**Electric spraying drone for field crops**

**Who needs it and why**
- Spraying contractors and farms with fields that are too small, wet or steep for a tractor.
- They order from a maker's catalogue. One operator drives it to the field, flies stored routes and refills between flights.
- Volume: 100 aircraft a year.

**What it must do**
- Carry 20 L of liquid and be able to discharge it within 5 minutes.
- Give droplets of 30 to 200 µm, adjustable in flight.
- Hover for 10 minutes with full load, drawing no more than 6.5 kW.
- Lift at least 1.5 times its take-off weight for short periods.
- Hold its height over the crop and send the operator a forward picture.

**Size and mass**
- No more than 33 kg with battery, without liquid.
- Packed for transport: within 1.5 × 0.9 m, and 1.0 m high.

**Handling**
- Packing, unpacking, refilling and battery changes without tools.
- No single lift above 25 kg.
- Nothing that carries a rotor may come loose by one careless movement: two separate actions are needed.

**What it must fit**
- The battery pack that our customers already charge: 51.8 V, 22 Ah, 200 × 170 × 130 mm without its handle, 7.2 kg, with the power socket in its underside; one per flight.

**Loads and environment**
- Landing on level ground at three times its weight, without damage.
- Sun, dust, rain, crop chemicals and rinsing after work.
- Transport over farm tracks.

**Open**
- Processes and suppliers are the designer's choice.

**Design reasoning**

**What 20 litres ask of the rotors**

With 33 kg dry, the aircraft takes off at 53 kg. Six rotors then carry 53 × 9.81 / 6 = 87 N each. Four would also do. For the same disc area, though, their diameter grows from 864 to 864 × √1.5 = 1,058 mm, and the longer blades and arms are hard to pack into 1.5 × 0.9 m. Four discs of 864 mm need √1.5 = 1.22 times the hover power. I take six.

A rotor needs about 3 N·m at 2,800 rpm in hover and 7.5 N·m for its full lift of 216 N. A direct-drive outrunner of 100 rpm/V gives 0.0955 N·m per ampere, so the peak is 79 A and an 80 A controller, rated for 120 A at peak, covers it. A gearbox would allow a smaller motor, but adds six wearing drives in dust and spray. The shaft runs in two sealed 12 × 24 × 6 mm bearings with 17 mm between them, and its head takes the lift from the bell.

**Six arms that pack around a tank**

One arm points ahead, one back, and two stand out on each side. Rotor centres are at least 926 mm apart, which leaves 62 mm between blade circles.

The side arms are 735 mm long from hinge to rotor, with hinges 595 mm above the ground. Folded down, they would strike it. They swing along the body instead, on nearly upright pins. The front pins lean 13.5° and the rear ones 9°, so that the front arms lie under the rear ones. The end arms are only 515 mm long and do fold down, by 70°. Their lamps stop about 30 mm above the ground.

**A hinge that carries full lift**

A side arm brings 216 N × 0.735 m = 159 N·m to its hinge, across the pin. The fork's cheeks are 51 mm apart between their middles, so each takes 3.1 kN. That bends the 8 mm pin to about 460 MPa, which calls for hardened stainless steel. Fork and socket are milled from 7075. At nose and tail, lift presses the socket's heel against the fork's bridge.

A hook with a 5° slope draws each arm home. The slope is below the friction angle, so load doesn't push it open. A spring plunger must be pulled and held out while the lever lifts: two actions. It has no rest position, since one left parked after unpacking would let a single pull on the lever free the arm.

The tubes are bought carbon, 40 × 37 mm. At the socket's mouth the moment is 216 × 0.643 = 139 N·m, or 83 MPa in a section of 1,680 mm³.

**A frame with a hole in its middle**

Refilling a fixed tank in the field means a pump and a wait. A tank that drops in can be filled beforehand. It needs a 180 mm long opening through the frame, so the frame is two 2.28 mm plates of 6061, 56 mm apart, with channels around the opening. Milled brackets between the plates take the arms. Pegs pass the arms' moments into both sheets, and bent shear webs carry the end rotors' lift to the side brackets.

The full tank's centre lies about 62 mm behind the frame's centre and the battery 172 mm ahead. Full, 22 kg × 62 mm = 1.36 kg·m stands against 7.2 × 172 = 1.24 kg·m. The rotors trim the rest, which changes as the tank empties.

**Tank, pumps and droplets**

The tank is rotomoulded HDPE with a 3 mm wall and most outer edges rounded by 10 mm. Its shoulders rest on printed guides, whose tongues click into grooves. The tongues are only 10 mm wide: at 50 mm they would take an estimated 80 N to let go, too much for lifting out a full tank. Self-closing couplings connect by themselves. The sump has 6 mm of room at front and back for swelling.

Pressure nozzles tie droplet size to flow. Spinning discs set it by speed, so each side arm carries a grooved 64 mm disc that turns at 3,000 to 15,000 rpm. A rubber length in the stalk gives way to knocks. Two pumps rated at 2.5 L/min would empty the tank in 4 minutes.

**Standing on soft ground**

Two bent tubes of 6061, 28.6 × 1.5 mm, form the legs. They lean apart to 672 mm, and a cross of thin tubes ties them 265 mm above the ground. Upright legs would be simpler, but would give a narrower stance under a high tank.

**Making a hundred a year**

- Plates, webs, corner walls and the hatch cover are laser-cut, and bent where needed. One web shape serves all four corners.
- Motor mounts, 600 a year, are sawn from an extrusion and milled.
- Guides, cradles, knees and clip stands are printed in PA12, since their shapes are awkward and their numbers low.
- The 1,200 blades are moulded in glass-filled nylon around bronze bushes. Grooves keep the thick root mouldable.
- Canopy sides, nose and tail cowl are moulded in PC-ABS with a 2 mm skin. The lid is vacuum-formed ABS.
- Motors' active parts, controllers, pumps, flow meter, camera, height radar and avionics are bought.

**Leads through the hinges**

The battery drops onto a floating connector. Two braids lead from there to a varnished distribution board, and each arm gets two 6 mm² leads and a signal lead through its hollow hinge. The side arms also take a 6 mm hose. Slack lies in waves in the tube, and the fold draws it out. The arm feeds have no fuses: one that opened would stop a rotor in flight.

**Assembly and service**

Rails and brackets are screwed to the bottom plate and the webs to the brackets, then the top plate closes the frame. Arms, landing gear and avionics follow. Once the leads are plugged, the pump tray and the board's hatch shut the bay. Canopy, tank and propellers come last. Pumps come out downward on their tray, and the board lifts out through its hatch.

The arms' power plugs don't pass the hinge and are soldered on after threading. Replacing an arm therefore needs a soldering iron, which I accept for the narrow hinge.

**Check against the brief**

- Dry mass, 33 kg: missed. The parts add up to about 36.1 kg, so take-off is 56.1 kg. The 3.1 kg above the limit must come out of the milled hinges and rotor heads and the frame's plates; what each can spare under its load has to be worked out, and the first aircraft weighed.
- Hover, 10 minutes at 6.5 kW: missed. About 125 A at 53 kg becomes 125 × (56.1 / 53)^1.5 = 136 A, or 7.0 kW. The pack's 22 Ah last 9.7 minutes, without reserve. Saving mass comes first: 33 kg dry brings back 125 A, or 6.5 kW and 10.6 minutes, still without reserve. That current is an estimate and leaves no margin on power, so a hover with full load must confirm it.
- Lift, 1.5 times the weight: to be tested. Limited to 300 A, the rotors should give about 930 N, 1.7 times 550 N.
- 20 L: to be tested with water. I estimate about 10 L in the sump and as much above it, which leaves little air.
- Discharge within 5 minutes: not shown yet. The pumps' rating gives 20 / (2 × 2.5) = 4 minutes, but leaves out the losses in strainer, hoses and anti-drip valves. The flow against these has to be measured.
- Droplets: missed at the fine end, by estimate. For water, 3.8 / 1,571 × √(0.072 / (1,000 × 0.064)) gives 81 µm at 15,000 rpm, and 30 µm would take about 40,000 rpm. Disc and drive must be worked out anew, then tested over the discs' speed range.
- Height and picture: radar and camera are fitted; to be tested in flight.
- Packed size: met, 1.32 × 0.79 m and 0.885 m high.
- Lifts below 25 kg: missed. The full tank, at 21.9 kg, and the battery, at 7.2 kg, can be carried. But the aircraft without them still weighs about 27 kg and needs two people. The mass saving brings that to 27 − 3.1 = 23.9 kg, also to be weighed. Pulling a full tank out also takes an estimated 80 × 10 / 50 = 16 N more until its tongues let go. The limit leaves (25 − 21.9) × 9.81 = 30 N, so 14 N remain for the couplings' O-rings. The whole pull is to be measured, and the tongues then tried on farm tracks; until then the tank should be emptied first.
- No tools: met. Latches, clips, tank and battery buttons work by hand, but the front arms must fold before the rear ones.
- Two actions to release an arm: met once the latch is shut, missed while it is being closed. The plunger can't be parked, and its knob is held out while the lever moves, up or down. Let go too early on closing, its pin props the hook open, and one careless movement has left the arm loose. That stays open: the socket's lug needs a ramp that pushes the pin back as the lever closes. Until then every lever must be seen to lie flat before flight.
- Battery: the case fits, with 201 × 171 mm between the cradles for its 200 × 170 mm. It stands in two cradles under turn buttons. The socket's type and place are assumed, and must be taken from a customer's pack before release.
- Landing at three times the weight: to be tested. Each leg takes 413 N, and I expect about 100 MPa in its tube.
- Weather, chemicals and rinsing: to be tested. Signal plugs are sealed, hatch and tail hood have gaskets and the bay drains.
- Farm tracks: missed for the end arms, to be tested for the rest. Clips hold the folded side arms, but the end arms only hang against rubber stops and can swing up on a bump. They need a strap or clip too.
- Yearly volume: the processes suit 100 aircraft.

The blade root needs proof before flight. An estimated 3.7 kN at full speed over 214 mm² gives 17 MPa on average, and more beside the bush. First mouldings are to be made as damp as in service, since water weakens nylon, then pulled to twice that load and whirled at full speed.

**Open points**

Not yet in the model below, and needed before its release:
- lighter hinges, rotor heads and plates
- atomiser discs and drives for 30 µm
- a ramp for the latch's pin
- a strap or clip for each folded end arm

design.py (build123d, millimetres) builds the pieces and their assembly, and ends with product, the parts list, where each made piece names the folder of its shop programs. Its other words: bodies: what moves as one, the first standing still; joins: how the copies of a body hold; joints: a tree, each at 0 in the pose drawn; stops: copies that meet at the end of a range; followers: pushed along until they touch; springs: their two ends; cables: drawn only; order: each copy with the way it comes from, and how far; show: about six seconds of the product at work; bends: pressed aside as the other moves; limbs: a latch, tab or flap that bends as part of its piece; carries: the load of its use; yearly: how many are made in a year; spec: the ratings, loads, sizes and flows of such a product; drives: what moves each axis; tools: tool points with their payload; balances: it walks, flies, swims or balances. Part 1 of 5:

FILE: design.py
"""Agrodrone A60-X: a six-rotor crop sprayer with a drop-in 20 L tank. The nose points to -x."""

import functools
import math

from build123d import *


UP = (Align.CENTER, Align.CENTER, Align.MIN)
DOWN = (Align.CENTER, Align.CENTER, Align.MAX)
BOTH = (1, -1)
CLEAR = {3: 3.4, 4: 4.5, 5: 5.5, 6: 6.6}  # clearance holes
PITCH = {3: 0.5, 4: 0.7, 5: 0.8, 6: 1}
LEAD_IN = 0.4

# Frame
PLATE = 2.28  # stock sheet
BELLY = 563  # underside of the bottom plate
BAY = 56  # between the plates
FLOOR = BELLY + PLATE
CEILING = FLOOR + BAY
DECK = CEILING + PLATE
BAY_MID = FLOOR + BAY / 2

# Arms: the hinge's station on the arm's axis, the heading, and the length from there to the rotor
END_ROOT, END_RISE, END_REACH, END_FOLD = (343, 0, 597), 1, 515, 70
SIDE_ROOT, SIDE_YAW, SIDE_RISE, SIDE_REACH, SIDE_FOLD = (191, 179, 595), 66, -1.5, 735, 106
FRONT_DIP, REAR_LIFT = 13.5, 9  # lean of the side hinges: the front arms fold under the rear ones
ARMS = ("nose", "front left", "rear left", "tail", "rear right", "front right")
QUARTER = {"nose": (-1, 0), "front left": (-1, -1), "rear left": (1, -1), "tail": (1, 0), "rear right": (1, 1), "front right": (-1, 1)}
SIDE_ARMS = tuple(arm for arm in ARMS if QUARTER[arm][1])
TURNS = dict(zip(ARMS, (1, -1, 1, -1, 1, -1)))  # 1: anticlockwise from above
TUBE_D, TUBE_BORE = 40, 37


def sin(angle):
    return math.sin(math.radians(angle))


def cos(angle):
    return math.cos(math.radians(angle))


def tan(angle):
    return math.tan(math.radians(angle))


def heading(arm):
    """The arm's station and heading, level."""
    sx, sy = QUARTER[arm]
    x, y, z = SIDE_ROOT if sy else END_ROOT
    yaw = SIDE_YAW if sy else 0
    return Pos(sx * x, sy * y, z) * Rot(0, 0, (sy or 1) * (yaw if sx > 0 else 180 - yaw))


def rise(arm):
    return SIDE_RISE if QUARTER[arm][1] else END_RISE


def roll(arm):
    """Turn of the hinge about the arm: at 0 the latch is on top and the arm folds down."""
    sx, sy = QUARTER[arm]
    return sy * (90 + REAR_LIFT if sx > 0 else FRONT_DIP - 90)


def arm_frame(arm):
    return heading(arm) * Rot(0, -rise(arm), 0)


def hinge_frame(arm):
    return arm_frame(arm) * Rot(roll(arm), 0, 0)


def reach(arm):
    return SIDE_REACH if QUARTER[arm][1] else END_REACH


def motor_frame(arm):
    """On the tube's axis under the rotor, x outward."""
    return arm_frame(arm) * Pos(reach(arm), 0, 0)


def at(frame, *point):
    return list((frame * Pos(*point)).position)


def way(frame, *direction):
    return list((frame * Pos(*direction)).position - frame.position)


def facing(point, direction):
    """A place whose z axis points along direction."""
    return Plane(point, z_dir=direction).location


def both_sides(half):
    """A closed outline from its half, given from one end of the centre line to the other."""
    return [*half, *((-u, v) for u, v in half[::-1] if u)]


def block(x0, x1, y0, y1, z0, z1, mode=Mode.ADD):
    with Locations((min(x0, x1), min(y0, y1), min(z0, z1))):
        Box(abs(x1 - x0), abs(y1 - y0), abs(z1 - z0), align=Align.MIN, mode=mode)


def post(d, places, z0, z1, mode=Mode.ADD):
    """Upright round bosses at places (x, y)."""
    with Locations(*((x, y, min(z0, z1)) for x, y in places)):
        Cylinder(d / 2, abs(z1 - z0), align=UP, mode=mode)


def rod(d, start, direction, length, mode=Mode.ADD):
    with Locations(facing(start, direction)):
        Cylinder(d / 2, length, align=UP, mode=mode)


def bore(d, start, direction, length):
    rod(d, start, direction, length, Mode.SUBTRACT)


def lead_in(d, mouth, direction):
    """The chamfer at a bore's mouth."""
    with Locations(facing(mouth, direction)):
        Cone(d / 2 + LEAD_IN, d / 2, LEAD_IN, align=UP, mode=Mode.SUBTRACT)


def spigot(d, start, direction, length):
    """A round boss whose end is chamfered to lead it in."""
    rod(d, start, direction, length - LEAD_IN)
    with Locations(facing(start, direction) * Pos(0, 0, length - LEAD_IN)):
        Cone(d / 2, d / 2 - LEAD_IN, LEAD_IN, align=UP)


def tapped(size, start, direction, depth):
    """A blind tapped hole: the thread at its major diameter, the tap drill three pitches deeper, and the drill's point."""
    core, deep = size - PITCH[size], depth + 3 * PITCH[size]
    bore(size, start, direction, depth)
    bore(core, start, direction, deep)
    with Locations(facing(start, direction) * Pos(0, 0, deep)):
        Cone(core / 2, 0, core / 2 / tan(70), align=UP, mode=Mode.SUBTRACT)


def turned(profile):
    """A solid of revolution about z from its half section (r, z)."""
    with BuildPart() as part:
        with BuildSketch(Plane.XZ):
            Polygon(*profile, align=None)
        revolve(axis=Axis.Z)
    return part.part


def prism(plane, outline, start, end, radius=0):
    """An outline on a plane, drawn out from start to end along the plane's normal. A third number rounds that corner."""
    with BuildPart() as part:
        with BuildSketch(plane.offset(start)) as sketch:
            Polygon(*(p[:2] for p in outline), align=None)
            for p in outline:
                if r := (p[2] if len(p) > 2 else radius):
                    fillet(sketch.vertices().sort_by_distance((*p[:2], 0))[0], r)
        extrude(amount=end - start, dir=plane.z_dir)
    return part.part


def faceted(facets, inset=0.0, radius=0.0):
    """The convex body under facets (point, outward normal), each mirrored in y and moved in by inset, its edges rounded."""
    with BuildPart() as part:
        with Locations((0, 0, 600)):
            Box(1400, 1000, 1400)
        for point, normal in facets:
            for side in BOTH if abs(normal[1]) > 1e-6 else (1,):
                plane = Plane((point[0], side * point[1], point[2]), z_dir=(normal[0], side * normal[1], normal[2]))
                split(bisect_by=plane.offset(-inset - radius), keep=Keep.BOTTOM)
        if radius:
            offset(amount=radius, kind=Kind.ARC)
    return part.part


def side_view(outline):
    """Facets across y from a side view (x, z), clockwise with the nose on the left."""
    return [((a[0], 0, a[1]), (a[1] - b[1], 0, b[0] - a[0])) for a, b in zip(outline, outline[1:] + outline[:1])]


def end_view(line):
    """Facets along x from an end view (y, z), going up."""
    return [((0, *a), (0, b[1] - a[1], a[0] - b[0])) for a, b in zip(line, line[1:])]


def through(a, b, c, outward):
    """The facet through three corners."""
    normal = (Vector(b) - Vector(a)).cross(Vector(c) - Vector(a)).normalized()
    return a, tuple(normal if normal.dot(Vector(outward)) > 0 else -normal)


# Frame, in plan
FRAME_HALF = 165
FRAME_CORNER = [(314, 60), (275, 140), (208, 140), (150, FRAME_HALF)]
WELL_X, WELL_HALF, WELL_CORNER = (-42, 138), 122, 14  # the opening for the tank, with room for a full one to swell
RAIL_WEB, RAIL_FLANGE, RAIL_DEPTH, RAIL_SCREW = 3, 6, 14, 8
RAIL_END, RAIL_SCREWS = 150, (-130, -19, 8, 112, 139)
CROSS_HALF, CROSS_SCREWS = 112, (-90, 90)
CLIP_X, CLIP_SCREW, CLIP_FOOT = {-1: 95, 1: -103}, 18, 7  # where a folded front or rear arm is caught
CLIP_W, CLIP_T, CLIP_THROAT, CLIP_BACK, CLIP_PAD = 19, 0.8, 28, 24, 10  # a bought spring clip and its seat
BRACKET_DEEP, BRACKET_HALF, BRACKET_SCREW, BRACKET_FOOT = 14, 31, 25, 10
PEG_D, PEG_FIT, PEG_H, PEG_BACK = 6, 5.9, 2.1, 9  # pegs on the brackets pass an arm's moment into the plates
WEB_H, WEB_FLANGE, WEB_SCREW, WEB_BEND = 34, (18.5, 37), 11, 3  # shear webs from the end brackets to the side brackets
WEEP_D, WEEP_HOLES = 6, [(-285, 80), (-250, 66), (-110, 125), (110, 125), (285, 80)]  # drain the bay
WALL_LINE, WALL_SHEET, WALL_BEND = [(311, 31.5), (311, 59), (273, 137), (218, 137)], 1.52, 2  # outer face of the corner walls
WALL_TAB, TAB_IN = 10, 9
STOP_BAR, STOP_BACK, STOP_THREAD, BUFFER = (63.5, 19.05), 299, 10, (46, 20, 10)  # the folded nose and tail arms rest on these
HATCH, TRAY_X, TRAY_HALF, TRAY_LAP = 2, (152, 278), 88, (10, 18)  # openings for the board and the pumps
HATCH_LAP, HATCH_SCREW, HATCH_PITCH, GASKET_T = 10.5, 5.5, 75, 2
HATCH_STANDOFF = 3.5  # the hatch's cover is screwed down on standoffs, which set the squeeze of its foam gasket

# Arm hinge: x along the arm, y along the pin, z toward the latch
PIN_D, PIN_Z, PIN_HEAD, PIN_THREAD = 8, -17, (13, 2.5), 10
HEEL_HALF, HEEL_R, HEEL_END, HEEL_TOP = 23, 7, 48, 14
SLEEVE_D, SLEEVE_END, TUBE_START, RIVET_X, RIVET_HOLE = 48, 92, 34, 62, 4.1
CHEEK_GAP, CHEEK_SLANT, ROOT_HALF = 23.2, 12, 27.7
ROOT_BACK, ROOT_INSIDE, ROOT_END, ROOT_LOW, ROOT_TOP = -28, -19, 47, -26, 28
ROOT_BOLTS = [(y * 12.5, z * 16) for y in BOTH for z in BOTH]
PILOT_D, PILOT_H, ROOT_WAY, HEEL_WAY, HEEL_WAY_Z = 28, 2, 22, 26, 4
BUSH_D, BUSH_L = 10, 10
LUG_HALF, LATCH_AT, CATCH_AT, CATCH_D, LATCH_OPEN = 6, (39, 36), (62, 33.5), 6, 18
HOOK_WEDGE, TAKE_UP = 5, 1.5  # the hook's slope, and how much further it can close
SHOULDER_D, SHOULDER_L = 6, 20  # ISO 7379 shoulder screw
SAFETY_AT, SAFETY_THREAD, SAFETY_PIN, SAFETY_TRAVEL, SAFETY_HOLE = (78, 34.5), 6, 3, 4, 7.5
ROOT_LUG, SOCKET_LUG = (33, 46, 42), (86, 41)
LEVER_HALF, LEVER_GAP, LEVER_WEB, LEVER_TOP, LEVER_X = SHOULDER_L / 2 - 0.1, 6.3, 44, 46.5, (17, 140)
SPRING_X, SPRING_D, SPRING_WIRE, SPRING_SEAT, SPRING_FREE = 25, 10, 1.4, 1, 22.5  # 40 N as fitted
SPRING_FITTED = LEVER_WEB - ROOT_TOP + 2 * SPRING_SEAT

# Motor mount and controller housing: z from the tube's axis
MOUNT_X, MOUNT_D, MOUNT_BORE, TUBE_END = (-48, 50), 46, 40.05, 22
PAD_Z, PAD_HALF = (16, 22), 27
EAR_X, EAR_HALF, EAR_LOW, SLIT = (-35, 38), 9, -36, 2
CLAMP_SCREWS, CLAMP_Z = (-26, 0, 26), -29
MOTOR_SCREWS = [(x * 24, y * 22) for x in BOTH for y in BOTH]
SCALLOP_Y, SCALLOP_W = 18, 8
STALK_SCREWS = [(13, 5), (-13, -5)]
WIRE_HOLE_X, WIRE_HOLE = 36, (18, 22)
BOX_X, BOX_HALF, BOX_TOP, BOX_WALL = (-86, 53), 28.5, 42, 2.5
COVER_TOP, COVER_SCREWS, COVER_HUMP = 45, [(-79, 21.5), (-79, -21.5)], (-84, -64, 15, 50)
LENS_END, LAMP_X, LAMP_D, LAMP_T, LAMP_LEAD, SPOUT_X = 74, 67, 35.5, 1.6, (0, 12), 58

# Motor: a 96 x 16 stator in a 104 mm bell
BELL_D, BELL_BORE, BELL_Z, CAP_TOP = 104, 101, (52, 82), 93
STATOR_D, STATOR_BORE, STATOR_Z, SLOTS, POLES = 96, 54, (58, 74), 36, 42
BASE_D, BASE_TOP, TOWER_TOP, TOWER_LIP = 100, 51, 78, 20
DRAIN_R, DRAIN_D, CORE_R, CORE_D = 40.5, 14, 20, 9
SHAFT_D, SHAFT_HEAD, SHAFT_THREAD = 12, (15, 2.5), 9
BEARING_D, BEARING_W, BEARING_Z = 24, 6, (47, 70)  # 6901, sealed
BEARING_SEAT = BEARING_D - 0.02  # N6: the rings are pressed into the warmed carrier with retaining compound
CAP_UNDER, CAP_BOSS, CAP_ROOM, CAP_WEB, CAP_NOSE = 80, 32, 98, 90, 15.5
VENTS, VENT_R, VENT_CUTTER, VENT_Z = 14, 56.5, 20, (85, 88)

# Folding propeller, 34 x 11 inches
HUB_PLATE, HUB_SHEET, HUB_R, PIVOT_X, PIVOT_D = 5, 3.42, 16, 34, 10
EYE_H, EYE_R, WASHER_H, SHANK_HALF, BLADE_FOLD = 12, 17, 2, 13, 112
EYE_BUSH = 14  # moulded into the eye
CUP_H, CUP_ROOM = 1.15, 1.65  # two disc springs under each blade, pressed half flat
HUB_GAP = CUP_ROOM + EYE_H + 2 * WASHER_H
HUB_SCREWS = [(x * 9.5, y * 6) for x in BOTH for y in BOTH]
BLOCK_X = PIVOT_X - EYE_R - 0.5
BLOCK_Y = ((PIVOT_X - BLOCK_X) * sin(BLADE_FOLD) - SHANK_HALF) / -cos(BLADE_FOLD)  # its corners stop the blades
BLADE_Z, HUB_TOP = CAP_TOP + HUB_PLATE + CUP_ROOM + WASHER_H + EYE_H / 2, CAP_TOP + HUB_PLATE + HUB_GAP + HUB_SHEET
STOW, TRAIL = 90, 45  # for folding the blades lie side by side; the front pairs trail, to pass the rear arms
# span from the pivot, leading edge, chord, pitch angle, thickness, how blunt the section is, coning
BLADE_ROWS = [(0, SHANK_HALF, 2 * SHANK_HALF, 0, 10, 1, 0), (24, SHANK_HALF, 2 * SHANK_HALF, 0, 9, 1, 0), (60, 18, 46, 17, 4.8, 0.2, 1), (110, 24, 68, 17, 4.4, 0, 1),
              (170, 22, 61, 12.5, 4.2, 0, 2), (240, 19, 50, 9.5, 3.8, 0, 3), (310, 15, 40, 7.5, 3.1, 0, 4), (370, 11, 29, 6.5, 2.4, 0, 5), (398, 4, 16, 6, 1.8, 0, 6)]
POSE = {"nose": (160, 0, 0), "front left": (137, -30, 71), "rear left": (194, 28, 108), "tail": (262, 0, 0), "rear right": (178, 0, 0), "front right": (178, 0, 0)}

# Spray stalk
YOKE_X, YOKE_HALF, YOKE_GAP, YOKE_WEB, YOKE_LOW = 22, 17, 9.5, 4, -57
FLANGE_SCREWS = [(x * 16, y * 13) for x in BOTH for y in BOTH]
BOOT_FLANGE, BOOT_PLATE, BOOT_D, BOOT_BORE, BOOT_LOW = 4, 1.52, (24, 22.5), 13, -140
STALK_D, STALK_WALL, STALK_Z = 17.462, 1.2, (-250, -100)
BOOT_GRIP, BAND_BORE, BAND_T, BAND_Z = 0.6, 22.2, 0.6, (-135, -128)  # the boot is stretched over the tube and clamped
CONE_D, CONE_LOW, CONE_BORE, CONE_SPIGOT, HEAD_D, HOSE_SLOT = (20, 34), -267, 11.5, 14, 49, 7
RING_TOP, RING_T = -270, 3.04
HEAD_SCREWS = [(21.3 * cos(a), 21.3 * sin(a)) for a in (60, 180, 300)]
POT_TOP = RING_TOP - RING_T
POT_D, POT_BORE, POT_FLOOR, GUARD_D, GUARD_Z = 39, 31, -294, 67, (-308, -304)
FEED_Z, FEED_FACE, FEED_R, HOSE_R, NOTCH_R = -299, 18.5, 9, 26, 19.5
SPINNER_SCREWS = [(0, 8), (0, -8)]
DISC_D, DISC_HUB, DISC_FACE, DISC_LOW, GROOVES, GROOVE = 64, -309, -311.5, -317, 24, (1.587, 0.8, 13)

# Landing gear: two bent loops that lean apart, and a cross between them
LEG_D, LEG_WALL, LEG_END = 28.575, 1.5, 102
LEG_BEND = 63  # the tightest bend that this tube takes
LEG_TOP, LEG_FOOT = (198, 184, 546), (336, 364, LEG_D / 2)  # corners of the centre line
SADDLE_Y, SADDLE_HALF, SADDLE_W, SADDLE_LOW, SADDLE_BOLT = 122, 27, 32, -18, 21
BRACE_Z, BRACE_D, BRACE_WALL, BRACE_START, BRACE_SHORT = 265, 15.875, 1, 14, 20
LEG_WAY = (Vector(LEG_TOP) - Vector(LEG_FOOT)).normalized()
KNEE = Vector(LEG_FOOT) + LEG_WAY * ((BRACE_Z - LEG_FOOT[2]) / LEG_WAY.Z)
BRACE_REACH = math.hypot(KNEE.X, KNEE.Y)
BRACE_LENGTH = round(BRACE_REACH - BRACE_START - BRACE_SHORT)
BRACE_BOLT_AT, KNEE_BOLT_HOLE = 34, 4.1
BRACE_HOLE_AT = BRACE_REACH - BRACE_START - BRACE_BOLT_AT
KNEE_ANGLE = LEG_WAY.get_angle(Vector(-KNEE.X, -KNEE.Y, 0))

# Tank
TANK_WALL, TANK_ROUND, RIM_ROUND = 3, 10, 4.5
TANK_FRONT, TANK_SEAT, TANK_LIFT = -38, 630, 530
SHOULDER_SIDE = [(TANK_FRONT, TANK_SEAT), (TANK_FRONT, 760), (145, 760), (145, TANK_SEAT)]
CHEST_SIDE = [(TANK_FRONT, 642), (TANK_FRONT, 796), (-20, 816), (200, 816), (236, 792), (130, 642)]
SHOULDER_END = [(146, TANK_SEAT), (154, 712), (82, 816)]
HUMP_SIDE = [(10, 772), (88, 848), (222, 810), (196, 772)]
HUMP_END = [(96, 772), (58, 848)]
SUMP_X, SUMP_HALF, SUMP_CORNER, SUMP_FLOOR = (-36, 132), 116, 16, 316
CROWN, CROWN_FLAT = 14, 32  # the sump's front and back are folded, which stiffens them against the liquid
CLICK_Z, CLICK_R, CLICK_DEEP = 574, 8, 3  # the groove in each side that a guide's tongue clicks into
CLICK_Y = SUMP_HALF + CLICK_R - CLICK_DEEP
SUMP_KEEL = [(96, SUMP_FLOOR), (SUMP_HALF, 332), (SUMP_HALF, 680)]
HANDLE_HALF = 15
HANDLE = [(-34, 780), (-31, 885, 11), (88, 885, 11), (104, 780), (77, 780), (69, 861, 6), (-7, 861, 6), (-10, 780)]  # x, z, radius
SCOOP_FLOOR, SCOOP_EDGE, SCOOP_BEVEL = [(129, 733), (81, 816)], [(110, 733), (142, 782), (66, 808)], 22  # the sunk panel in each flank
NECK_AT, NECK_LEAN, NECK_D, NECK_H, NECK_PITCH = (163, 0, 826), 16, 96, 32, 3
COLLAR_D, COLLAR_H, COLLAR_HOLE = 102, 7, 80  # the threaded neck is spin-welded to this collar
NECK = Pos(*NECK_AT) * Rot(0, NECK_LEAN, 0)
FILLER_D, FILLER_LOW, FILLER_TOP, SEAL_T, CAP_TURNS = 112, 11, 38, 2, 7
DRAIN_X, DRAIN_NECK, DRAIN_LOW, DRAIN_PITCH = 52, 36, 303, 2
FEET = [(x, y * 78) for x in (-4, 100) for y in BOTH]
FOOT = (22, 24, 27)
OUTLET_X, OUTLET_Y, OUTLET_D, COUPLING_D, COUPLING_Z = sum(SUMP_X) / 2, 129, 10, 14, 611
FLOAT, COUPLING_EARS, CUSHION_D = 2, (32, 2), 21  # the couplings float this far each way
GUIDE_HALF, GUIDE_PLAY, GUIDE_WALL, GUIDE_OUT, GUIDE_LIP = 89, 1, 3, 152.5, (28, 4, 9)
GUIDE_SCREWS = [(OUTLET_X + side * 50, 137) for side in BOTH]
GUIDE_RIBS, RIB_SCREW = (-67, -40, 40, 67), 16
FLANK_SCREWS = [(OUTLET_X + x, side * RIB_SCREW) for x in GUIDE_RIBS for side in BOTH if abs(OUTLET_X + x - CLIP_X[-1]) > CLIP_SCREW]  # none under a clip's stand
TONGUE_HALF, TONGUE_ROOT, TONGUE_BEND = 5, 610, 6  # narrow, so that a full tank can be pulled out by hand

# Canopy, by stations: x, crown z, then (y, z) of the top edge, the widest line and the waist
SKIN, LID_T = 2, 2
CANOPY_BACK, NOSE_JOINT = -45, -290  # the nose is a piece of its own
CANOPY_ROWS = [(CANOPY_BACK, 803, (82, 797), (152, 694), (143, 667)),
               (-127, 802, (87, 794), (152, 693), (143, 667)),
               (-208, 797, (96, 785), (151, 691), (143, 667)),
               (NOSE_JOINT, 787, (108, 770), (149, 689), (143, 667))]
NOSE_FRONT, NOSE_TIP, NOSE_CORNER, NOSE_CHEEK = -384, (-388, 0, 765), (-362, 82, 755), (-302, 100, 667)
SHELF_X, SHELF_HALF, SHELF_EDGE = -160, 163, 647
LID_EDGE = [(CANOPY_BACK + 1, 712), (-218, 712), (-287, 768)]  # in the side view
LID_GAP, LID_PIVOT, LID_OPEN = 0.8, (-53, 791), 90
LID_SCREWS, LID_SCREW_Z, LID_VENTS, LID_VENT = (-66, -82), 773, (748, 735), (-76, 30, 4.763)
CANOPY_SCREWS, NOSE_SCREWS = [(-70, 108), (-235, 108)], [(133, 680), (110, 748)]
STAY_Y, STAY_EYE, STAY_EAR = 92, (-250, 767), 95  # the cord that catches the open lid
MAGNET_X, MAGNET_Y, MAGNET_BOSS, MAGNET_SEAT, LIP_TOP = -280, 25, 6.5, 3.2, 775
FINGER_X, FINGER_HALF, FINGER_FLOOR = -304, 15, 765  # room for a finger under the lid's front edge
NOSE_PANEL, PANEL_PROUD = [(32, 692), (20, 716)], 0.6  # the boss under the grille

# Tail
COWL_SIDE = [(152, 664), (244, 797), (262, 801), (342, 779), (295, 664)]
COWL_END = [(149.5, 664), (149, 678), (138, 715), (80, 801)]  # its rim doesn't turn in
COWL_NOTCH = [(228, 655), (262, 716), (330, 700), (330, 655)]
COWL_MOUTH = [(144, 660), (130, 704)]  # for the hood, behind the tank
COWL_PULL, COWL_SCREWS = 28, [(180, 672), (215, 672)]
FOAM_T, HOOD_LOW, HOOD_FOOT = 3, DECK + 2, 6  # the hood stands on a foot at each screw, which sets the squeeze of its foam gasket
HOOD_SIDE = [(151, HOOD_LOW), (151, 660), (190, 712), (280, 712), (311, 650), (311, HOOD_LOW)]
HOOD_END = [(148, HOOD_LOW), (148, 645), (135, 664), (80, 712)]
HOOD_SCREWS = [(168, 116), (168, -116), (250, 104), (250, -104), (292, 42), (292, -42)]
GASKET_PLAN = [(157, 126), (240, 126), (301, 58)]
MAST_X, MAST_TOP, PUCK = 326, 816, (64, 10)
AERIAL_FOOT, AERIAL_WAY, AERIAL_LENGTH = (309, 61, 662), (0.5, 0.1, 0.86), 93

# Electrics and pumps
BATTERY_X, BATTERY, BATTERY_LOW = -172, (200, 170, 130), DECK + 6
CRADLE_SCREWS, CRADLE_WALL, CRADLE_LEDGE = [(77, 70), (77, -70)], 50, 17
BUTTON_X, BUTTON_R, BUTTON_REACH, BUTTON_T, BUTTON_OPEN, WAVE_ROOM = 95, 7, 20, 4.76, 90, 0.7
STANDOFF_D, STANDOFF_L = 4.2, 8
BOARD_X, BOARD, BOARD_CORNER, BOARD_LOW = -175, (170, 110, 2), 4, BELLY + STANDOFF_L
BOARD_TOP = BOARD_LOW + BOARD[2]
BOARD_SCREWS = [*((x * 78, y * 48) for x in BOTH for y in BOTH), (-40, 0), (0, 0)]  # the last two stand beside the terminals
INLET_X, INLET, INLET_POLE, INLET_PIN = -20, (26, 56), 16, 4.2
INLET_FLOAT, INLET_MOUNT, INLET_SCREWS = 1.5, (48, 72, 8), [(x * 19, y * 24) for x in BOTH for y in BOTH]
INLET_PINS = [(x * 4.5, side * INLET_POLE + y * 4.5) for side in BOTH for x in BOTH for y in BOTH]
XT90_PITCH, XT90_PIN = 11, 6
PLUG_X, PLUG_Y = 74, 44  # the rows of plugs along the board's ends and sides
POWER_PLUGS = {"nose": (-PLUG_X, 0, 180), "tail": (PLUG_X, -14.5, 0), "front left": (13, -PLUG_Y, -90), "front right": (13, PLUG_Y, 90), "rear left": (51, -PLUG_Y, -90), "rear right": (51, PLUG_Y, 90)}
BUS_PLUGS = {"nose": (-PLUG_X, 19, 180), "tail": (PLUG_X, -33, 0), "front left": (-6, -PLUG_Y, -90), "front right": (-6, PLUG_Y, 90), "rear left": (32, -PLUG_Y, -90), "rear right": (32, PLUG_Y, 90),
             "left pump": (-22, -PLUG_Y, -90), "right pump": (-22, PLUG_Y, 90), "controller": (PLUG_X, 18.5, 0), "power module": (PLUG_X, 33, 0), "radar": (PLUG_X, 4, 0), "camera": (-PLUG_X, -19, 180)}
THROTTLE_PLUG = (-58, PLUG_Y, 90)
TRAY_LOW, TRAY_SCREWS = BELLY - PLATE, [(x, y * 80) for x in (172, 258) for y in BOTH]
PUMP_X, PUMP_Y, PUMP_Z, PUMP_SCREWS = (165, 235, 275), 50, TRAY_LOW - 25, (180, 240)
PUMP_FOOT, PUMP_PORT_X, PUMP_PORTS, PUMP_LEAD_X = 14, 258, (12, -12), 170
METER_X, METER_HALF, METER_TOP, METER_SCREWS = (196, 226), 46, 603, [(211, 15), (211, -15)]
CAMERA_X, CAMERA_SCREWS, RADAR_X, RADAR_SCREWS = -275, [(-275, 32), (-275, -32)], -88, [(-70, 38), (-70, -38)]
CAMERA_LEAD, RADAR_LEAD = (-280, BUS_PLUGS["camera"][1]), (-68, BUS_PLUGS["radar"][1])
CONTROLLER_X, MODULE_X, MODULE_Y, MODULE_SCREW = 240, 222, 64, 31
POWER_WIRE, BUS_WIRE, SPRAY_HOSE, SUCTION_HOSE = 5, 3, 6, 8
GROMMET_X, GROMMET_HOLE = 172, 10
GROMMET_Y = {"video": -MODULE_Y, "controller": -17, "meter": 0, "throttles": 17, "power module": MODULE_Y}
GROMMETS = [(GROMMET_X, y) for y in GROMMET_Y.values()]


# ---- Skin

def handle(inset):
    with BuildPart() as grip:
        with BuildSketch(Plane.XZ) as side:
            Polygon(*(corner[:2] for corner in HANDLE[::-1]), align=None)
            for x, z, radius in (corner for corner in HANDLE if len(corner) == 3):
                fillet(side.vertices().sort_by_distance((x, z, 0))[0], radius)
            if inset:
                offset(amount=-inset)
        extrude(amount=HANDLE_HALF - inset, both=True)
        fillet(grip.edges().filter_by(lambda e: abs(e.center().Y) > 1 and e.center().Z > 790), 8 - inset)
    return grip.part


def creases(part, angle):
    """The hollow edges where two faces meet at more than angle."""
    solid, sides = part.solid(), {}
    for face in solid.faces():
        for edge in face.edges():
            sides.setdefault(edge, []).append(face.normal_at(edge @ 0.5))
    return [edge for edge, (a, *b) in sides.items() if b and a.get_angle(b[0]) > angle and solid.is_inside(edge @ 0.5 + (a - b[0]).normalized() * 0.3)]


def scoop(inset):
    (y0, z0), (y1, z1) = SCOOP_FLOOR
    floor = Vector(0, z0 - z1, y1 - y0).normalized()
    edge = [Vector(x, y0 + (y1 - y0) * (z - z0) / (z1 - z0), z) for x, z in ((0, z0), *SCOOP_EDGE)]
    with BuildPart() as part:
        block(-100, 300, 40, 300, 660, 900)
        for point, normal in ((edge[0], floor), *((a, (b - a).cross(-floor).normalized() * -sin(SCOOP_BEVEL) + floor * cos(SCOOP_BEVEL)) for a, b in zip(edge, edge[1:]))):
            split(bisect_by=Plane(point, z_dir=normal).offset(inset), keep=Keep.BOTTOM)
    return part.part


@functools.cache
def tank_body(inset=0):
    """The tank's outside, or the room that lies inset inside it."""
    radius = TANK_ROUND - inset
    (front, back), corner = SUMP_X, SUMP_HALF - SUMP_CORNER
    sump = [*side_view([(front, SUMP_FLOOR), (front, 680), (back, 680), (back, SUMP_FLOOR)]), *end_view(SUMP_KEEL)]
    for x, end in ((front, -1), (back, 1)):
        sump += [((x - end * CROWN, corner, 0), (end, 1, 0)), ((x, CROWN_FLAT, 0), (end * (corner - CROWN_FLAT), CROWN, 0))]
    with BuildPart() as body:
        for side in (SHOULDER_SIDE, CHEST_SIDE):
            add(faceted([*side_view(side), *end_view(SHOULDER_END)], inset, radius))
        add([scoop(inset), scoop(inset).mirror(Plane.XZ)], mode=Mode.SUBTRACT)
        add(faceted([*side_view(HUMP_SIDE), *end_view(HUMP_END)], inset, radius))
        add(faceted(sump, inset, radius))
        for side in BOTH:
            bore(2 * (CLICK_R + inset), (front, side * CLICK_Y, CLICK_Z), (1, 0, 0), back - front)
        add(handle(inset))
        with Locations(NECK * Pos(0, 0, -20)):
            Cylinder(COLLAR_D / 2 - inset, COLLAR_H + 20 - inset, align=UP)
        rims = body.edges().filter_by(GeomType.CIRCLE).filter_by(lambda e: e.is_closed)
        fillet(rims.sort_by_distance(at(NECK, COLLAR_D / 2, 0, COLLAR_H))[0], RIM_ROUND - inset)
        if inset:
            fillet(creases(body.part, 66), inset)  # the wall runs evenly round the mould's edges
    return body.part


def canopy_half(row, inset):
    """Corners of a station's half section from the crown down, inset from the skin."""
    _, crown, top, wide, waist = row
    line = [Vector(p) for p in ((-top[0], top[1]), (0, crown), top, wide, waist, (waist[0], DECK - 5), (0, DECK - 5))]
    inward = [Vector(b.Y - a.Y, a.X - b.X).normalized() for a, b in zip(line, line[1:])]
    return [tuple(p + (m + n) * (inset / (1 + m.dot(n))))[:2] for p, m, n in zip(line[1:], inward, inward[1:])]


@functools.cache
def canopy_body(inset=0):
    """The canopy between the nose and the tank; it runs on below the deck and is cut there."""
    with BuildPart() as body:
        for row in CANOPY_ROWS:
            (_, crown), *half = canopy_half(row, inset)
            with BuildSketch(Plane.YZ.offset(row[0])) as section:
                Polygon(*both_sides([(0, crown), *half]), align=None)
                fillet(section.vertices().filter_by(lambda v: v.Y > 740), 10 - inset)
        loft()
    return body.part


def canopy_flank(x, z):
    """A point on the right flank's upper slope, and its outward normal."""
    start = Vector(x, 200, z)
    point, normal = min(canopy_body().find_intersection_points(Axis(start, (0, -1, 0))), key=lambda hit: (hit[0] - start).length)
    return point, normal


@functools.cache
def nose_body(inset=0):
    x, crown, top, wide, waist = CANOPY_ROWS[-1]
    crown, top, wide, waist = (x, 0, crown), (x, *top), (x, *wide), (x, *waist)
    back = ((x + 2 * inset, 0, 0), (1, 0, 0))
    head = [through(crown, top, NOSE_TIP, (0, 0, 1)), through(top, NOSE_CORNER, NOSE_TIP, (0, 0, 1)), through(top, wide, NOSE_CORNER, (0, 1, 0)),
            through(wide, waist, NOSE_CORNER, (-1, 1, 0)), through(waist, NOSE_CHEEK, NOSE_CORNER, (-1, 0, 0)),
            through(NOSE_CHEEK, NOSE_CORNER, NOSE_TIP, (-1, 0, 0)), ((0, 0, 640), (0, 0, -1)), ((NOSE_FRONT, 0, 0), (-1, 0, 0)), back]
    skirt = [*side_view([(-314, DECK - 30), (-314, SHELF_EDGE), (-296, 680), (-200, 680), (-200, DECK - 30)]), back,
             ((x, waist[1], 0), (-0.05, 1, 0)), ((x - 6, waist[1], 0), (-1, 0.3, 0))]
    with BuildPart() as body:
        add(faceted(head, inset))
        add(faceted(skirt, inset))
    return body.part


def cowl_facets():
    return [*side_view(COWL_SIDE)[:-1], *end_view(COWL_END), through((342, 55, 779), (312, 104, 706), (300, 92, 790), (1, 1, 0))]


@functools.cache
def cowl_body(inset=0):
    return faceted([*cowl_facets(), ((0, 0, COWL_SIDE[0][1] - 2 * inset), (0, 0, -1))], inset)


@functools.cache
def hood_body(inset=0):
    return faceted([*side_view(HOOD_SIDE), *end_view(HOOD_END), ((244, 148, 0), (1, 0.9, 0))], inset)


# ---- Frame

def mirrored(points):
    return [(x, side * y) for x, y in points for side in BOTH]


def quartered(points):
    return [(end * x, y) for x, y in mirrored(points) for end in BOTH]


def in_plan(frame, points):
    return [tuple(at(frame, x, y, 0)[:2]) for x, y in points]


BRACKET_SCREWS = [(ROOT_BACK - BRACKET_DEEP / 2, k * BRACKET_SCREW) for k in (1, 0, -1)]
BRACKET_PEGS = mirrored([(ROOT_BACK - PEG_BACK, BRACKET_SCREW / 2)])
PLATE_PEGS = [p for arm in ARMS for p in in_plan(heading(arm), BRACKET_PEGS)]
SADDLE_BOLTS = [(LEG_TOP[0] + side * SADDLE_BOLT, SADDLE_Y) for side in BOTH]
PLATE_SCREWS = [*mirrored((x, FRAME_HALF - RAIL_SCREW) for x in RAIL_SCREWS),
                *((x, y) for x in (WELL_X[0] - RAIL_SCREW, WELL_X[1] + RAIL_SCREW) for y in CROSS_SCREWS),
                *(p for arm in ARMS for p in in_plan(heading(arm), BRACKET_SCREWS))]
BELLY_SCREWS = [(x, y) for x, y in PLATE_SCREWS if not (190 < abs(x) < 230)]  # there the legs' saddles are bolted on
STOP_SCREWS = [(x, y) for x, y in BELLY_SCREWS if abs(x) > STOP_BACK]
MODULE_SCREWS = mirrored((MODULE_X + side * MODULE_SCREW, MODULE_Y) for side in BOTH)
CRADLE_BOLTS = mirrored((BATTERY_X + along, out) for out, along in CRADLE_SCREWS)
STANDOFFS = [(BOARD_X + x, y) for x, y in BOARD_SCREWS]
HATCH_SIZE = (BOARD[0] + 2 * HATCH, BOARD[1] + 2 * HATCH)
HATCH_SCREWS = [*mirrored((BOARD_X + k * HATCH_PITCH, HATCH_SIZE[1] / 2 + HATCH_SCREW) for k in (1, 0, -1)), *((BOARD_X + end * (HATCH_SIZE[0] / 2 + HATCH_SCREW), 0) for end in BOTH)]
INLET_BOLTS = [(BOARD_X + INLET_X + x, y) for x, y in INLET_SCREWS]
DECK_NUTS = {3: [*mirrored(CANOPY_SCREWS), *mirrored(GUIDE_SCREWS), *HOOD_SCREWS, *MODULE_SCREWS], 4: CRADLE_BOLTS}
BELLY_NUTS = {3: [*CAMERA_SCREWS, *RADAR_SCREWS], 4: TRAY_SCREWS}
PUMP_BOLTS = mirrored((x, PUMP_Y + PUMP_FOOT) for x in PUMP_SCREWS)


def frame_plan():
    half = [*FRAME_CORNER, *((-x, y) for x, y in FRAME_CORNER[::-1])]
    return [*half, *((x, -y) for x, y in half[::-1])]


def wall_tabs():
    """Middle and size, in plan, of the tabs near a corner wall's two ends."""
    (x0, y0), *_, (x1, y1) = WALL_LINE
    return [((x0 - WALL_SHEET / 2, y0 + TAB_IN), (WALL_SHEET, WALL_TAB)), ((x1 + TAB_IN, y1 - WALL_SHEET / 2), (WALL_TAB, WALL_SHEET))]


def frame_plate(well_half):
    """Outline, tank opening, slots and peg holes that both plates share."""
    with BuildSketch() as plate:
        Polygon(*frame_plan(), align=None)
        fillet(plate.vertices().filter_by(lambda v: abs(v.X) > 250), 4)
        with Locations((sum(WELL_X) / 2, 0)):
            RectangleRounded(WELL_X[1] - WELL_X[0], 2 * well_half, WELL_CORNER, mode=Mode.SUBTRACT)
        with Locations(*PLATE_PEGS):
            Circle(PEG_D / 2, mode=Mode.SUBTRACT)
        for place, (length, width) in wall_tabs():
            with Locations(*quartered([place])):
                Rectangle(length + 0.4, width + 0.4, mode=Mode.SUBTRACT)
    return plate.sketch


def make_bottom_plate():
    with BuildPart() as plate:
        with BuildSketch():
            add(frame_plate(SUMP_HALF + 3))
            with Locations((sum(TRAY_X) / 2, 0)):
                RectangleRounded(TRAY_X[1] - TRAY_X[0] - 2 * TRAY_LAP[0], 2 * (TRAY_HALF - TRAY_LAP[1]), 6, mode=Mode.SUBTRACT)
        extrude(amount=PLATE)
        post(CLEAR[4], BELLY_SCREWS, 0, PLATE, Mode.SUBTRACT)
        post(CLEAR[5], [*quartered(SADDLE_BOLTS), *STOP_SCREWS], 0, PLATE, Mode.SUBTRACT)
        post(10, [CAMERA_LEAD, RADAR_LEAD], 0, PLATE, Mode.SUBTRACT)
        post(STANDOFF_D, STANDOFFS, 0, PLATE, Mode.SUBTRACT)
        post(WEEP_D, mirrored(WEEP_HOLES), 0, PLATE, Mode.SUBTRACT)
        for size, places in BELLY_NUTS.items():
            post(CLINCH[size][2], places, 0, PLATE, Mode.SUBTRACT)
    return plate.part


def make_pump_tray():
    """Pumps and flow meter come out on it, from below."""
    with BuildPart() as tray:
        add(box_of(TRAY_X[1] - TRAY_X[0], 2 * TRAY_HALF, 0, PLATE, 12, (sum(TRAY_X) / 2, 0)))
        post(CLEAR[4], [*TRAY_SCREWS, *PUMP_BOLTS, *METER_SCREWS], 0, PLATE, Mode.SUBTRACT)
        post(14, mirrored((PUMP_PORT_X, PUMP_Y + y) for y in PUMP_PORTS), 0, PLATE, Mode.SUBTRACT)
        post(10, mirrored([(PUMP_LEAD_X, PUMP_Y)]), 0, PLATE, Mode.SUBTRACT)
    return tray.part


STOP_LEAN, STOP_Z = 90 - END_FOLD + END_RISE, BELLY - STOP_BAR[1] / 2


def stop_end():
    """The middle of the stop's slanted end, a buffer's thickness short of the heel of a folded nose or tail arm."""
    x, _, z = at(hinge_frame("tail"), 0, 0, PIN_Z)
    return x + (z - STOP_Z) * tan(STOP_LEAN) - (HEEL_R + BUFFER[2]) / cos(STOP_LEAN)


def make_fold_buffer():
    """Takes the blow of an arm that is let fall."""
    width, high, thick = BUFFER
    with BuildPart() as buffer:
        Box(high, width, thick, align=UP)
    return buffer.part


def make_fold_stop():
    (width, thick), end = STOP_BAR, stop_end()
    slant = thick / 2 * tan(STOP_LEAN)
    with BuildPart() as bar:
        add(prism(Plane.XZ, [(STOP_BACK, -thick / 2), (end + slant, -thick / 2), (end - slant, thick / 2), (STOP_BACK, thick / 2)], -width / 2, width / 2))
        post(CLEAR[5], [p for p in STOP_SCREWS if p[0] > 0], -thick, thick, Mode.SUBTRACT)
    return bar.part


def hatch_plan(lap):
    with BuildSketch() as plan:
        with Locations((BOARD_X, 0)):
            RectangleRounded(HATCH_SIZE[0] + 2 * lap, HATCH_SIZE[1] + 2 * lap, BOARD_CORNER + HATCH + lap)
    return plan.sketch


def make_hatch_gasket():
    with BuildPart() as gasket:
        extrude(hatch_plan(HATCH_LAP), GASKET_T)
        extrude(hatch_plan(0), GASKET_T, mode=Mode.SUBTRACT)
        post(STANDOFF_D + 0.3, HATCH_SCREWS, 0, GASKET_T, Mode.SUBTRACT)
    return gasket.part


def make_hatch_cover():
    """Shuts the deck over the power board, and carries the battery's inlet."""
    with BuildPart() as cover:
        extrude(hatch_plan(HATCH_LAP), PLATE)
        add(box_of(INLET[0] + 2 * INLET_FLOAT, INLET[1] + 2 * INLET_FLOAT, 0, PLATE, 3 + INLET_FLOAT, (BOARD_X + INLET_X, 0)), mode=Mode.SUBTRACT)
        post(CLEAR[3], [*HATCH_SCREWS, *INLET_BOLTS], 0, PLATE, Mode.SUBTRACT)
    return cover.part


def make_top_plate():
    with BuildPart() as plate:
        with BuildSketch():
            add(frame_plate(WELL_HALF))
            with Locations(*mirrored([(OUTLET_X, WELL_HALF)])):
                SlotCenterToCenter(2 * (OUTLET_Y - WELL_HALF), COUPLING_D + 2 * FLOAT, rotation=90, mode=Mode.SUBTRACT)
            add(hatch_plan(0), mode=Mode.SUBTRACT)  # the board lifts out here
        extrude(amount=PLATE)
        post(CLEAR[4], PLATE_SCREWS, 0, PLATE, Mode.SUBTRACT)
        post(GROMMET_HOLE, GROMMETS, 0, PLATE, Mode.SUBTRACT)
        post(STANDOFF_D, HATCH_SCREWS, 0, PLATE, Mode.SUBTRACT)
        for size, places in DECK_NUTS.items():
            post(CLINCH[size][2], places, 0, PLATE, Mode.SUBTRACT)
    return plate.part


def rail_section():
    """The frame's channel (y, z), the web's outer face at y = 0."""
    with BuildSketch() as section:
        Rectangle(RAIL_DEPTH, BAY, align=(Align.MIN, Align.CENTER))
        with Locations((RAIL_WEB + RAIL_DEPTH, 0)):
            RectangleRounded(2 * RAIL_DEPTH, BAY - 2 * RAIL_FLANGE, 1.5, mode=Mode.SUBTRACT)
    return section.sketch


RAIL_MITRE = 90 - SIDE_YAW
CLIP_THREADS = [x + side * CLIP_SCREW for x in CLIP_X.values() for side in BOTH]


def make_side_rail():
    with BuildPart() as rail:
        extrude(Plane.YZ * rail_section(), RAIL_END, both=True)
        for end in BOTH:
            split(bisect_by=Plane((end * RAIL_END, 0, 0), z_dir=(end * cos(RAIL_MITRE), sin(RAIL_MITRE), 0)), keep=Keep.BOTTOM)
        post(4, [(x, RAIL_SCREW) for x in RAIL_SCREWS], -BAY / 2, BAY / 2, Mode.SUBTRACT)
        for x in CLIP_THREADS:
            bore(3, (x, 0, 0), (0, 1, 0), RAIL_WEB)
        for x, z in FLANK_SCREWS:
            bore(3.2, (x, 0, z), (0, 1, 0), RAIL_WEB)
    return rail.part


def make_cross_member():
    with BuildPart() as member:
        extrude(Plane.YZ * rail_section(), CROSS_HALF, both=True)
        post(4, [(x, RAIL_SCREW) for x in CROSS_SCREWS], -BAY / 2, BAY / 2, Mode.SUBTRACT)
    return member.part


BRACKET_THREAD = 8


def bracket_face(arm):
    """The face that carries the arm's root, in the bracket's own coordinates."""
    return Rot(0, -rise(arm), 0) * Rot(roll(arm) if QUARTER[arm][1] else 0, 0, 0) * Pos(ROOT_BACK, 0, 0)


def bracket_holes(arm):
    """Top screws, bottom screws and leg bolts, in the bracket's own plan."""
    sx, sy = QUARTER[arm]
    bolts = in_plan(heading(arm).inverse(), [(sx * x, sy * y) for x, y in SADDLE_BOLTS]) if sy else []
    low = [p for p in BRACKET_SCREWS if not 190 < abs(in_plan(heading(arm), [p])[0][0]) < 230]
    return BRACKET_SCREWS, low, bolts


def low_thread(arm):
    """Size and depth of the bottom screws' threads. At nose and tail these screws also carry the fold stop."""
    return (4, BRACKET_THREAD) if arm in SIDE_ARMS else (5, STOP_THREAD)


def web_screws(arm):
    """Where the shear webs are screwed to the bracket's back, in its own coordinates."""
    sx, sy = QUARTER[arm]
    middle = BAY_MID - heading(arm).position.Z
    return [(ROOT_BACK - BRACKET_DEEP, side * BRACKET_SCREW, middle + row * WEB_SCREW) for side in ((-sx * sy,) if sy else BOTH) for row in BOTH]


def make_bracket(arm):
    """The block between the plates that an arm is bolted to; at the corners its foot takes the leg's bolts."""
    sx, sy = QUARTER[arm]
    low, high = (z - heading(arm).position.Z for z in (FLOOR, CEILING))
    back, face = ROOT_BACK - BRACKET_DEEP, bracket_face(arm)
    top_screws, low_screws, bolts = bracket_holes(arm)
    low_size, low_depth = low_thread(arm)
    with BuildPart() as bracket:
        block(back, ROOT_BACK + 1, -BRACKET_HALF, BRACKET_HALF, low, high)
        if sy:
            out = -sx * sy
            toe = in_plan(heading(arm).inverse(), [(sx * x, sy * y) for x, y in ((227, 129), (227, 113), (170, 113))])
            add(prism(Plane.XY, [(ROOT_BACK + 1, out * BRACKET_HALF), *((*p, 5) for p in toe), (back, -out * BRACKET_HALF)], low, low + BRACKET_FOOT))
            post(5, bolts, low, low + BRACKET_FOOT, Mode.SUBTRACT)
        split(bisect_by=Plane(face.position, z_dir=way(face, 1, 0, 0)), keep=Keep.BOTTOM)
        inward = way(face, -1, 0, 0)
        bore(PILOT_D + 0.05, at(face, 0, 0, 0), inward, PILOT_H + 0.5)
        lead_in(PILOT_D + 0.05, at(face, 0, 0, 0), inward)
        bore(ROOT_WAY, at(face, 0, 0, 0), inward, BRACKET_DEEP + 1)
        for y, z in ROOT_BOLTS:
            bore(5, at(face, 0, y, z), inward, BRACKET_DEEP + 0.6)
        for x, y in top_screws:
            tapped(4, (x, y, high), (0, 0, -1), BRACKET_THREAD)
        for x, y in low_screws:
            tapped(low_size, (x, y, low), (0, 0, 1), low_depth)
        for seat in web_screws(arm):
            tapped(4, seat, (1, 0, 0), BRACKET_THREAD)
        for x, y in BRACKET_PEGS:
            spigot(PEG_FIT, (x, y, high), (0, 0, 1), PEG_H)
            spigot(PEG_FIT, (x, y, low), (0, 0, -1), PEG_H)
    return bracket.part


def make_end_bracket():
    return make_bracket("tail")


def make_front_left_bracket():
    return make_bracket("front left")


def make_front_right_bracket():
    return make_bracket("front right")


def make_rear_left_bracket():
    return make_bracket("rear left")


def make_rear_right_bracket():
    return make_bracket("rear right")


WEB_LINE = [*in_plan(heading("tail"), [(ROOT_BACK - BRACKET_DEEP, y) for y in WEB_FLANGE]), *in_plan(heading("rear right"), [(ROOT_BACK - BRACKET_DEEP, -y) for y in WEB_FLANGE[::-1]])]

def make_shear_web():
    """Carries the lift of the nose or tail rotor to a side bracket, so that the plates needn't bend."""
    with BuildPart() as web:
        with BuildSketch():
            with BuildLine():
                FilletPolyline(*WEB_LINE, radius=WEB_BEND + PLATE)
                offset(amount=PLATE, side=Side.LEFT)
            make_face()
        extrude(amount=WEB_H / 2, both=True)
        for arm in ("tail", "rear right"):
            bracket = Pos(0, 0, -BAY_MID) * heading(arm)
            for seat in web_screws(arm)[:2]:
                bore(CLEAR[4], at(bracket, *seat), way(bracket, -1, 0, 0), PLATE)
    return web.part


TAB_H = 2


def make_corner_wall():
    """Closes the bay between a corner and an end; its tabs stand in both plates."""
    with BuildPart() as wall:
        with BuildSketch():
            with BuildLine():
                FilletPolyline(*WALL_LINE, radius=WALL_BEND + WALL_SHEET)
                offset(amount=WALL_SHEET, side=Side.LEFT)
            make_face()
        extrude(amount=BAY / 2, both=True)
        for place, size in wall_tabs():
            with Locations(place):
                Box(*size, BAY + 2 * TAB_H)
    return wall.part


def folded(arm):
    return hinge_frame(arm) * Pos(0, 0, PIN_Z) * Rot(0, SIDE_FOLD, 0) * Pos(0, 0, -PIN_Z)


def clip_place(arm):
    sx, sy = QUARTER[arm]
    return Pos(CLIP_X[sx], sy * FRAME_HALF, BAY_MID)


def clip_jaws(arm):
    """On the folded tube's axis, from the stand's foot: z along the tube, x toward the stand."""
    tube = clip_place(arm).inverse() * folded(arm)
    return tube * Pos(-at(tube, 0, 0, -CLIP_BACK - CLIP_PAD / 2)[0] / way(tube, 1, 0, 0)[0], 0, 0) * Rot(0, 90, 0)


def make_arm_clip():
    """Its jaws spread by 6 mm each to let the tube in."""
    lip, floor = math.sqrt(TUBE_D**2 - CLIP_THROAT**2) / 2, CLIP_BACK - CLIP_T
    with BuildPart() as clip:
        with BuildSketch():
            for wall, mode in ((CLIP_T, Mode.ADD), (0, Mode.SUBTRACT)):
                half = [(floor + wall, 7 + wall), (-lip, CLIP_THROAT / 2 + 1.4 * wall), (-lip - 9, CLIP_THROAT / 2 + 8 + 1.4 * wall)]
                Circle(TUBE_D / 2 + wall, mode=mode)
                Polygon(half[0], (0, half[0][1]), *half[1:], *((x, -y) for x, y in half[:0:-1]), (0, -half[0][1]), (half[0][0], -half[0][1]), align=None, mode=mode)
        extrude(amount=CLIP_W / 2, both=True)
        bore(3.2, (floor, 0, 0), (1, 0, 0), CLIP_T)
    return clip.part


def make_clip_stand(arm):
    """Two struts from the rail to a seat whose lips keep the clip from turning."""
    sx, sy = QUARTER[arm]
    jaws, strut, half = clip_jaws(arm), 5, 7
    foot = [(10, BAY / 2), (CLIP_SCREW + 4, 4), (CLIP_SCREW + 4, -4), (10, -BAY / 2)]
    _, y, z = at(jaws, CLIP_BACK + CLIP_PAD / 2, 0, 0)
    with BuildPart() as stand:
        for z0, z1 in ((sx * 24, z + sx * 3), (-sx * 18, z - sx * 3)):
            with BuildSketch(Plane.YZ):
                SlotArc(Edge.make_line((sy * strut / 2, z0), (y, z1)), strut)
            extrude(amount=half, both=True)
        add(prism(Plane.XZ, [*foot, *((-x, z) for x, z in foot[::-1])], *sorted((0, -sy * CLIP_FOOT))))
        with Locations(jaws):
            block(CLIP_BACK - 1, CLIP_BACK + CLIP_PAD, -half, half, -CLIP_W / 2 - 2, CLIP_W / 2 + 2)
            block(0, CLIP_BACK, -20, 20, -CLIP_W / 2 - 0.25, CLIP_W / 2 + 0.25, Mode.SUBTRACT)
        bore(2.3, at(jaws, CLIP_BACK, 0, 0), way(jaws, 1, 0, 0), CLIP_PAD)
        for side in BOTH:
            bore(CLEAR[3], (side * CLIP_SCREW, 0, 0), (0, sy, 0), CLIP_FOOT)
    return stand.part


def make_front_left_stand():
    return make_clip_stand("front left")


def make_front_right_stand():
    return make_clip_stand("front right")


def make_rear_left_stand():
    return make_clip_stand("rear left")


def make_rear_right_stand():
    return make_clip_stand("rear right")


# ---- Landing gear

def loop_corners():
    (xt, _, zt), half = LEG_TOP, [LEG_TOP, LEG_FOOT]
    return [(xt, LEG_END, zt), *half, *((x, -y, z) for x, y, z in half[::-1]), (xt, -LEG_END, zt)]


def make_landing_loop():
    with BuildPart() as loop:
        with BuildLine():
            FilletPolyline(*loop_corners(), radius=LEG_BEND)
        with BuildSketch(Plane(loop_corners()[0], z_dir=(0, 1, 0))):
            Circle(LEG_D / 2)
            Circle(LEG_D / 2 - LEG_WALL, mode=Mode.SUBTRACT)
        sweep()
        for knee in (knee_frame(1, side) for side in BOTH):
            bore(KNEE_BOLT_HOLE, at(knee, 0, -LEG_D, 0), way(knee, 0, 1, 0), 2 * LEG_D)
    return loop.part


SADDLE_TOP, SADDLE_BORE = BELLY - LEG_TOP[2], LEG_D + 0.025


def make_leg_saddle():
    """A slit block: the bolt across the slit closes it on the loop's end."""
    with BuildPart() as saddle:
        add(prism(Plane.XZ, [(SADDLE_HALF, SADDLE_TOP), (SADDLE_HALF, SADDLE_LOW, 1.5), (-SADDLE_HALF, SADDLE_LOW, 1.5), (-SADDLE_HALF, SADDLE_TOP)], -SADDLE_W / 2, SADDLE_W / 2))
        bore(SADDLE_BORE, (0, -SADDLE_W / 2, 0), (0, 1, 0), SADDLE_W)
        chamfer(saddle.edges().filter_by(GeomType.CIRCLE).filter_by(lambda e: e.radius > 10), LEAD_IN)
        block(0, SADDLE_HALF, -SADDLE_W, SADDLE_W, -SLIT / 2, SLIT / 2, Mode.SUBTRACT)
        post(CLEAR[5], [(side * SADDLE_BOLT, 0) for side in BOTH], SADDLE_LOW, SADDLE_TOP, Mode.SUBTRACT)
    return saddle.part


def make_brace_tube():
    with BuildPart() as tube:
        rod(BRACE_D, (0, 0, 0), (1, 0, 0), BRACE_LENGTH)
        bore(BRACE_D - 2 * BRACE_WALL, (0, 0, 0), (1, 0, 0), BRACE_LENGTH)
        bore(KNEE_BOLT_HOLE, (BRACE_HOLE_AT, -BRACE_D, 0), (0, 1, 0), 2 * BRACE_D)
    return tube.part


def knee_frame(sx, sy):
    """At the leg: x along the brace toward the middle, the leg in the xz plane."""
    knee, leg = Vector(sx * KNEE.X, sy * KNEE.Y, BRACE_Z), Vector(sx * LEG_WAY.X, sy * LEG_WAY.Y, LEG_WAY.Z)
    along = Vector(-knee.X, -knee.Y, 0).normalized()
    return Plane(knee, x_dir=along, z_dir=leg - along * leg.dot(along)).location


def make_brace_hub():
    with BuildPart() as hub:
        post(40, [(0, 0)], -12, 9)
        post(66, [(0, 0)], -14, -11.5)
        for sx, sy in quartered([(1, 1)]):
            rod(BRACE_D + 5, (0, 0, 0), (sx * KNEE.X, sy * KNEE.Y, 0), 52)
        for sx, sy in quartered([(1, 1)]):
            along = Vector(sx * KNEE.X, sy * KNEE.Y, 0).normalized()
            bore(BRACE_D + 0.15, along * BRACE_START, along, 40)
            bore(BRACE_D - 4, (0, 0, 0), along, BRACE_START)
    return hub.part


KNEE_LEAN = Rot(0, 90 - KNEE_ANGLE, 0)
KNEE_SCREWS = [*(tuple(at(KNEE_LEAN, -20, 0, side * 21)[::2]) for side in BOTH), (38, 12.5), (26, -12.5)]
KNEE_EAR, KNEE_SPLIT = 5, 0.4
KNEE_BOLTS = [(0, 19, 45), (BRACE_BOLT_AT, 11.5, 30)]  # through the leg and through the brace: x, half the grip, length


def make_knee_half(side):
    """Half of the tee that joins a brace to a leg. A bolt through each tube carries the pull; the small screws cut their thread in one half."""
    leg = Vector(way(KNEE_LEAN, 0, 0, 1))
    with BuildPart() as half:
        rod(LEG_D + 6, leg * -28, leg, 56)
        rod(BRACE_D + 6, (0, 0, 0), (1, 0, 0), 48)
        with Locations(KNEE_LEAN):
            block(-24, 0, -3, 3, -27, 27)
        add(prism(Plane.XZ, [(0, -16), KNEE_SCREWS[3], (44, 0), KNEE_SCREWS[2], (10, 18)], -3, 3))
        for x, z in KNEE_SCREWS:
            rod(8.5, (x, -9, z), (0, 1, 0), 9 + KNEE_EAR)
        for x, grip, _ in KNEE_BOLTS:
            rod(12, (x, -grip, 0), (0, 1, 0), 2 * grip)
            bore(KNEE_BOLT_HOLE + 0.2, (x, -grip, 0), (0, 1, 0), 2 * grip)
        bore(LEG_D, leg * -40, leg, 80)
        bore(BRACE_D, (BRACE_SHORT - 1, 0, 0), (1, 0, 0), 40)
        for x, z in KNEE_SCREWS:
            bore(3.2 if side > 0 else 2.4, (x, -9, z), (0, 1, 0), 9 + KNEE_EAR)
            bore(6.2, (x, KNEE_EAR, z), (0, 1, 0), 20)
        split(bisect_by=Plane((0, side * KNEE_SPLIT, 0), z_dir=(0, side, 0)))
    return half.part


def make_knee_cap():
    return make_knee_half(1)


def make_knee_base():
    return make_knee_half(-1)


# ---- Arm hinge

CHANNEL_R, SEAT_D = 6, SPRING_D + 0.9


def make_arm_root():
    """The fixed fork. The socket's heel bears on its bridge, which takes the rotor's lift."""
    with BuildPart() as root:
        add(prism(Plane.XZ, [(ROOT_BACK, ROOT_LOW), (ROOT_END - CHEEK_SLANT, ROOT_LOW), (ROOT_END, 0), (ROOT_END, ROOT_TOP), (ROOT_BACK, ROOT_TOP)], -ROOT_HALF, ROOT_HALF))
        channel = [(ROOT_INSIDE, CHEEK_GAP, CHANNEL_R), (ROOT_INSIDE, -CHEEK_GAP, CHANNEL_R), (ROOT_END + 1, -CHEEK_GAP), (ROOT_END + 1, CHEEK_GAP)]
        add(prism(Plane.XY, channel, ROOT_LOW, SLEEVE_D / 2), mode=Mode.SUBTRACT)
        block(ROOT_LUG[0], ROOT_LUG[1], -LUG_HALF, LUG_HALF, ROOT_TOP, ROOT_LUG[2])
        spigot(PILOT_D, (ROOT_BACK, 0, 0), (-1, 0, 0), PILOT_H)
        bore(ROOT_WAY, (ROOT_BACK - PILOT_H, 0, 0), (1, 0, 0), 20)
        for y, z in ROOT_BOLTS:
            bore(CLEAR[5], (ROOT_BACK, y, z), (1, 0, 0), ROOT_INSIDE - ROOT_BACK)
        bore(PIN_D, (0, -ROOT_HALF, PIN_Z), (0, 1, 0), 2 * ROOT_HALF)
        lead_in(PIN_D, (0, ROOT_HALF, PIN_Z), (0, -1, 0))
        bore(SHOULDER_D, (LATCH_AT[0], -LUG_HALF, LATCH_AT[1]), (0, 1, 0), 2 * LUG_HALF)
        post(SEAT_D, [(SPRING_X, 0)], ROOT_TOP - SPRING_SEAT, ROOT_TOP, Mode.SUBTRACT)
    return root.part


SOCKET_BORE, CATCH_HOLE = TUBE_D + 0.1, CATCH_D + 0.03  # the catch pin is set in retaining compound, which leaves the lug unstressed
HEEL_BACK = (-HEEL_R * cos(25), PIN_Z + HEEL_R * sin(25))
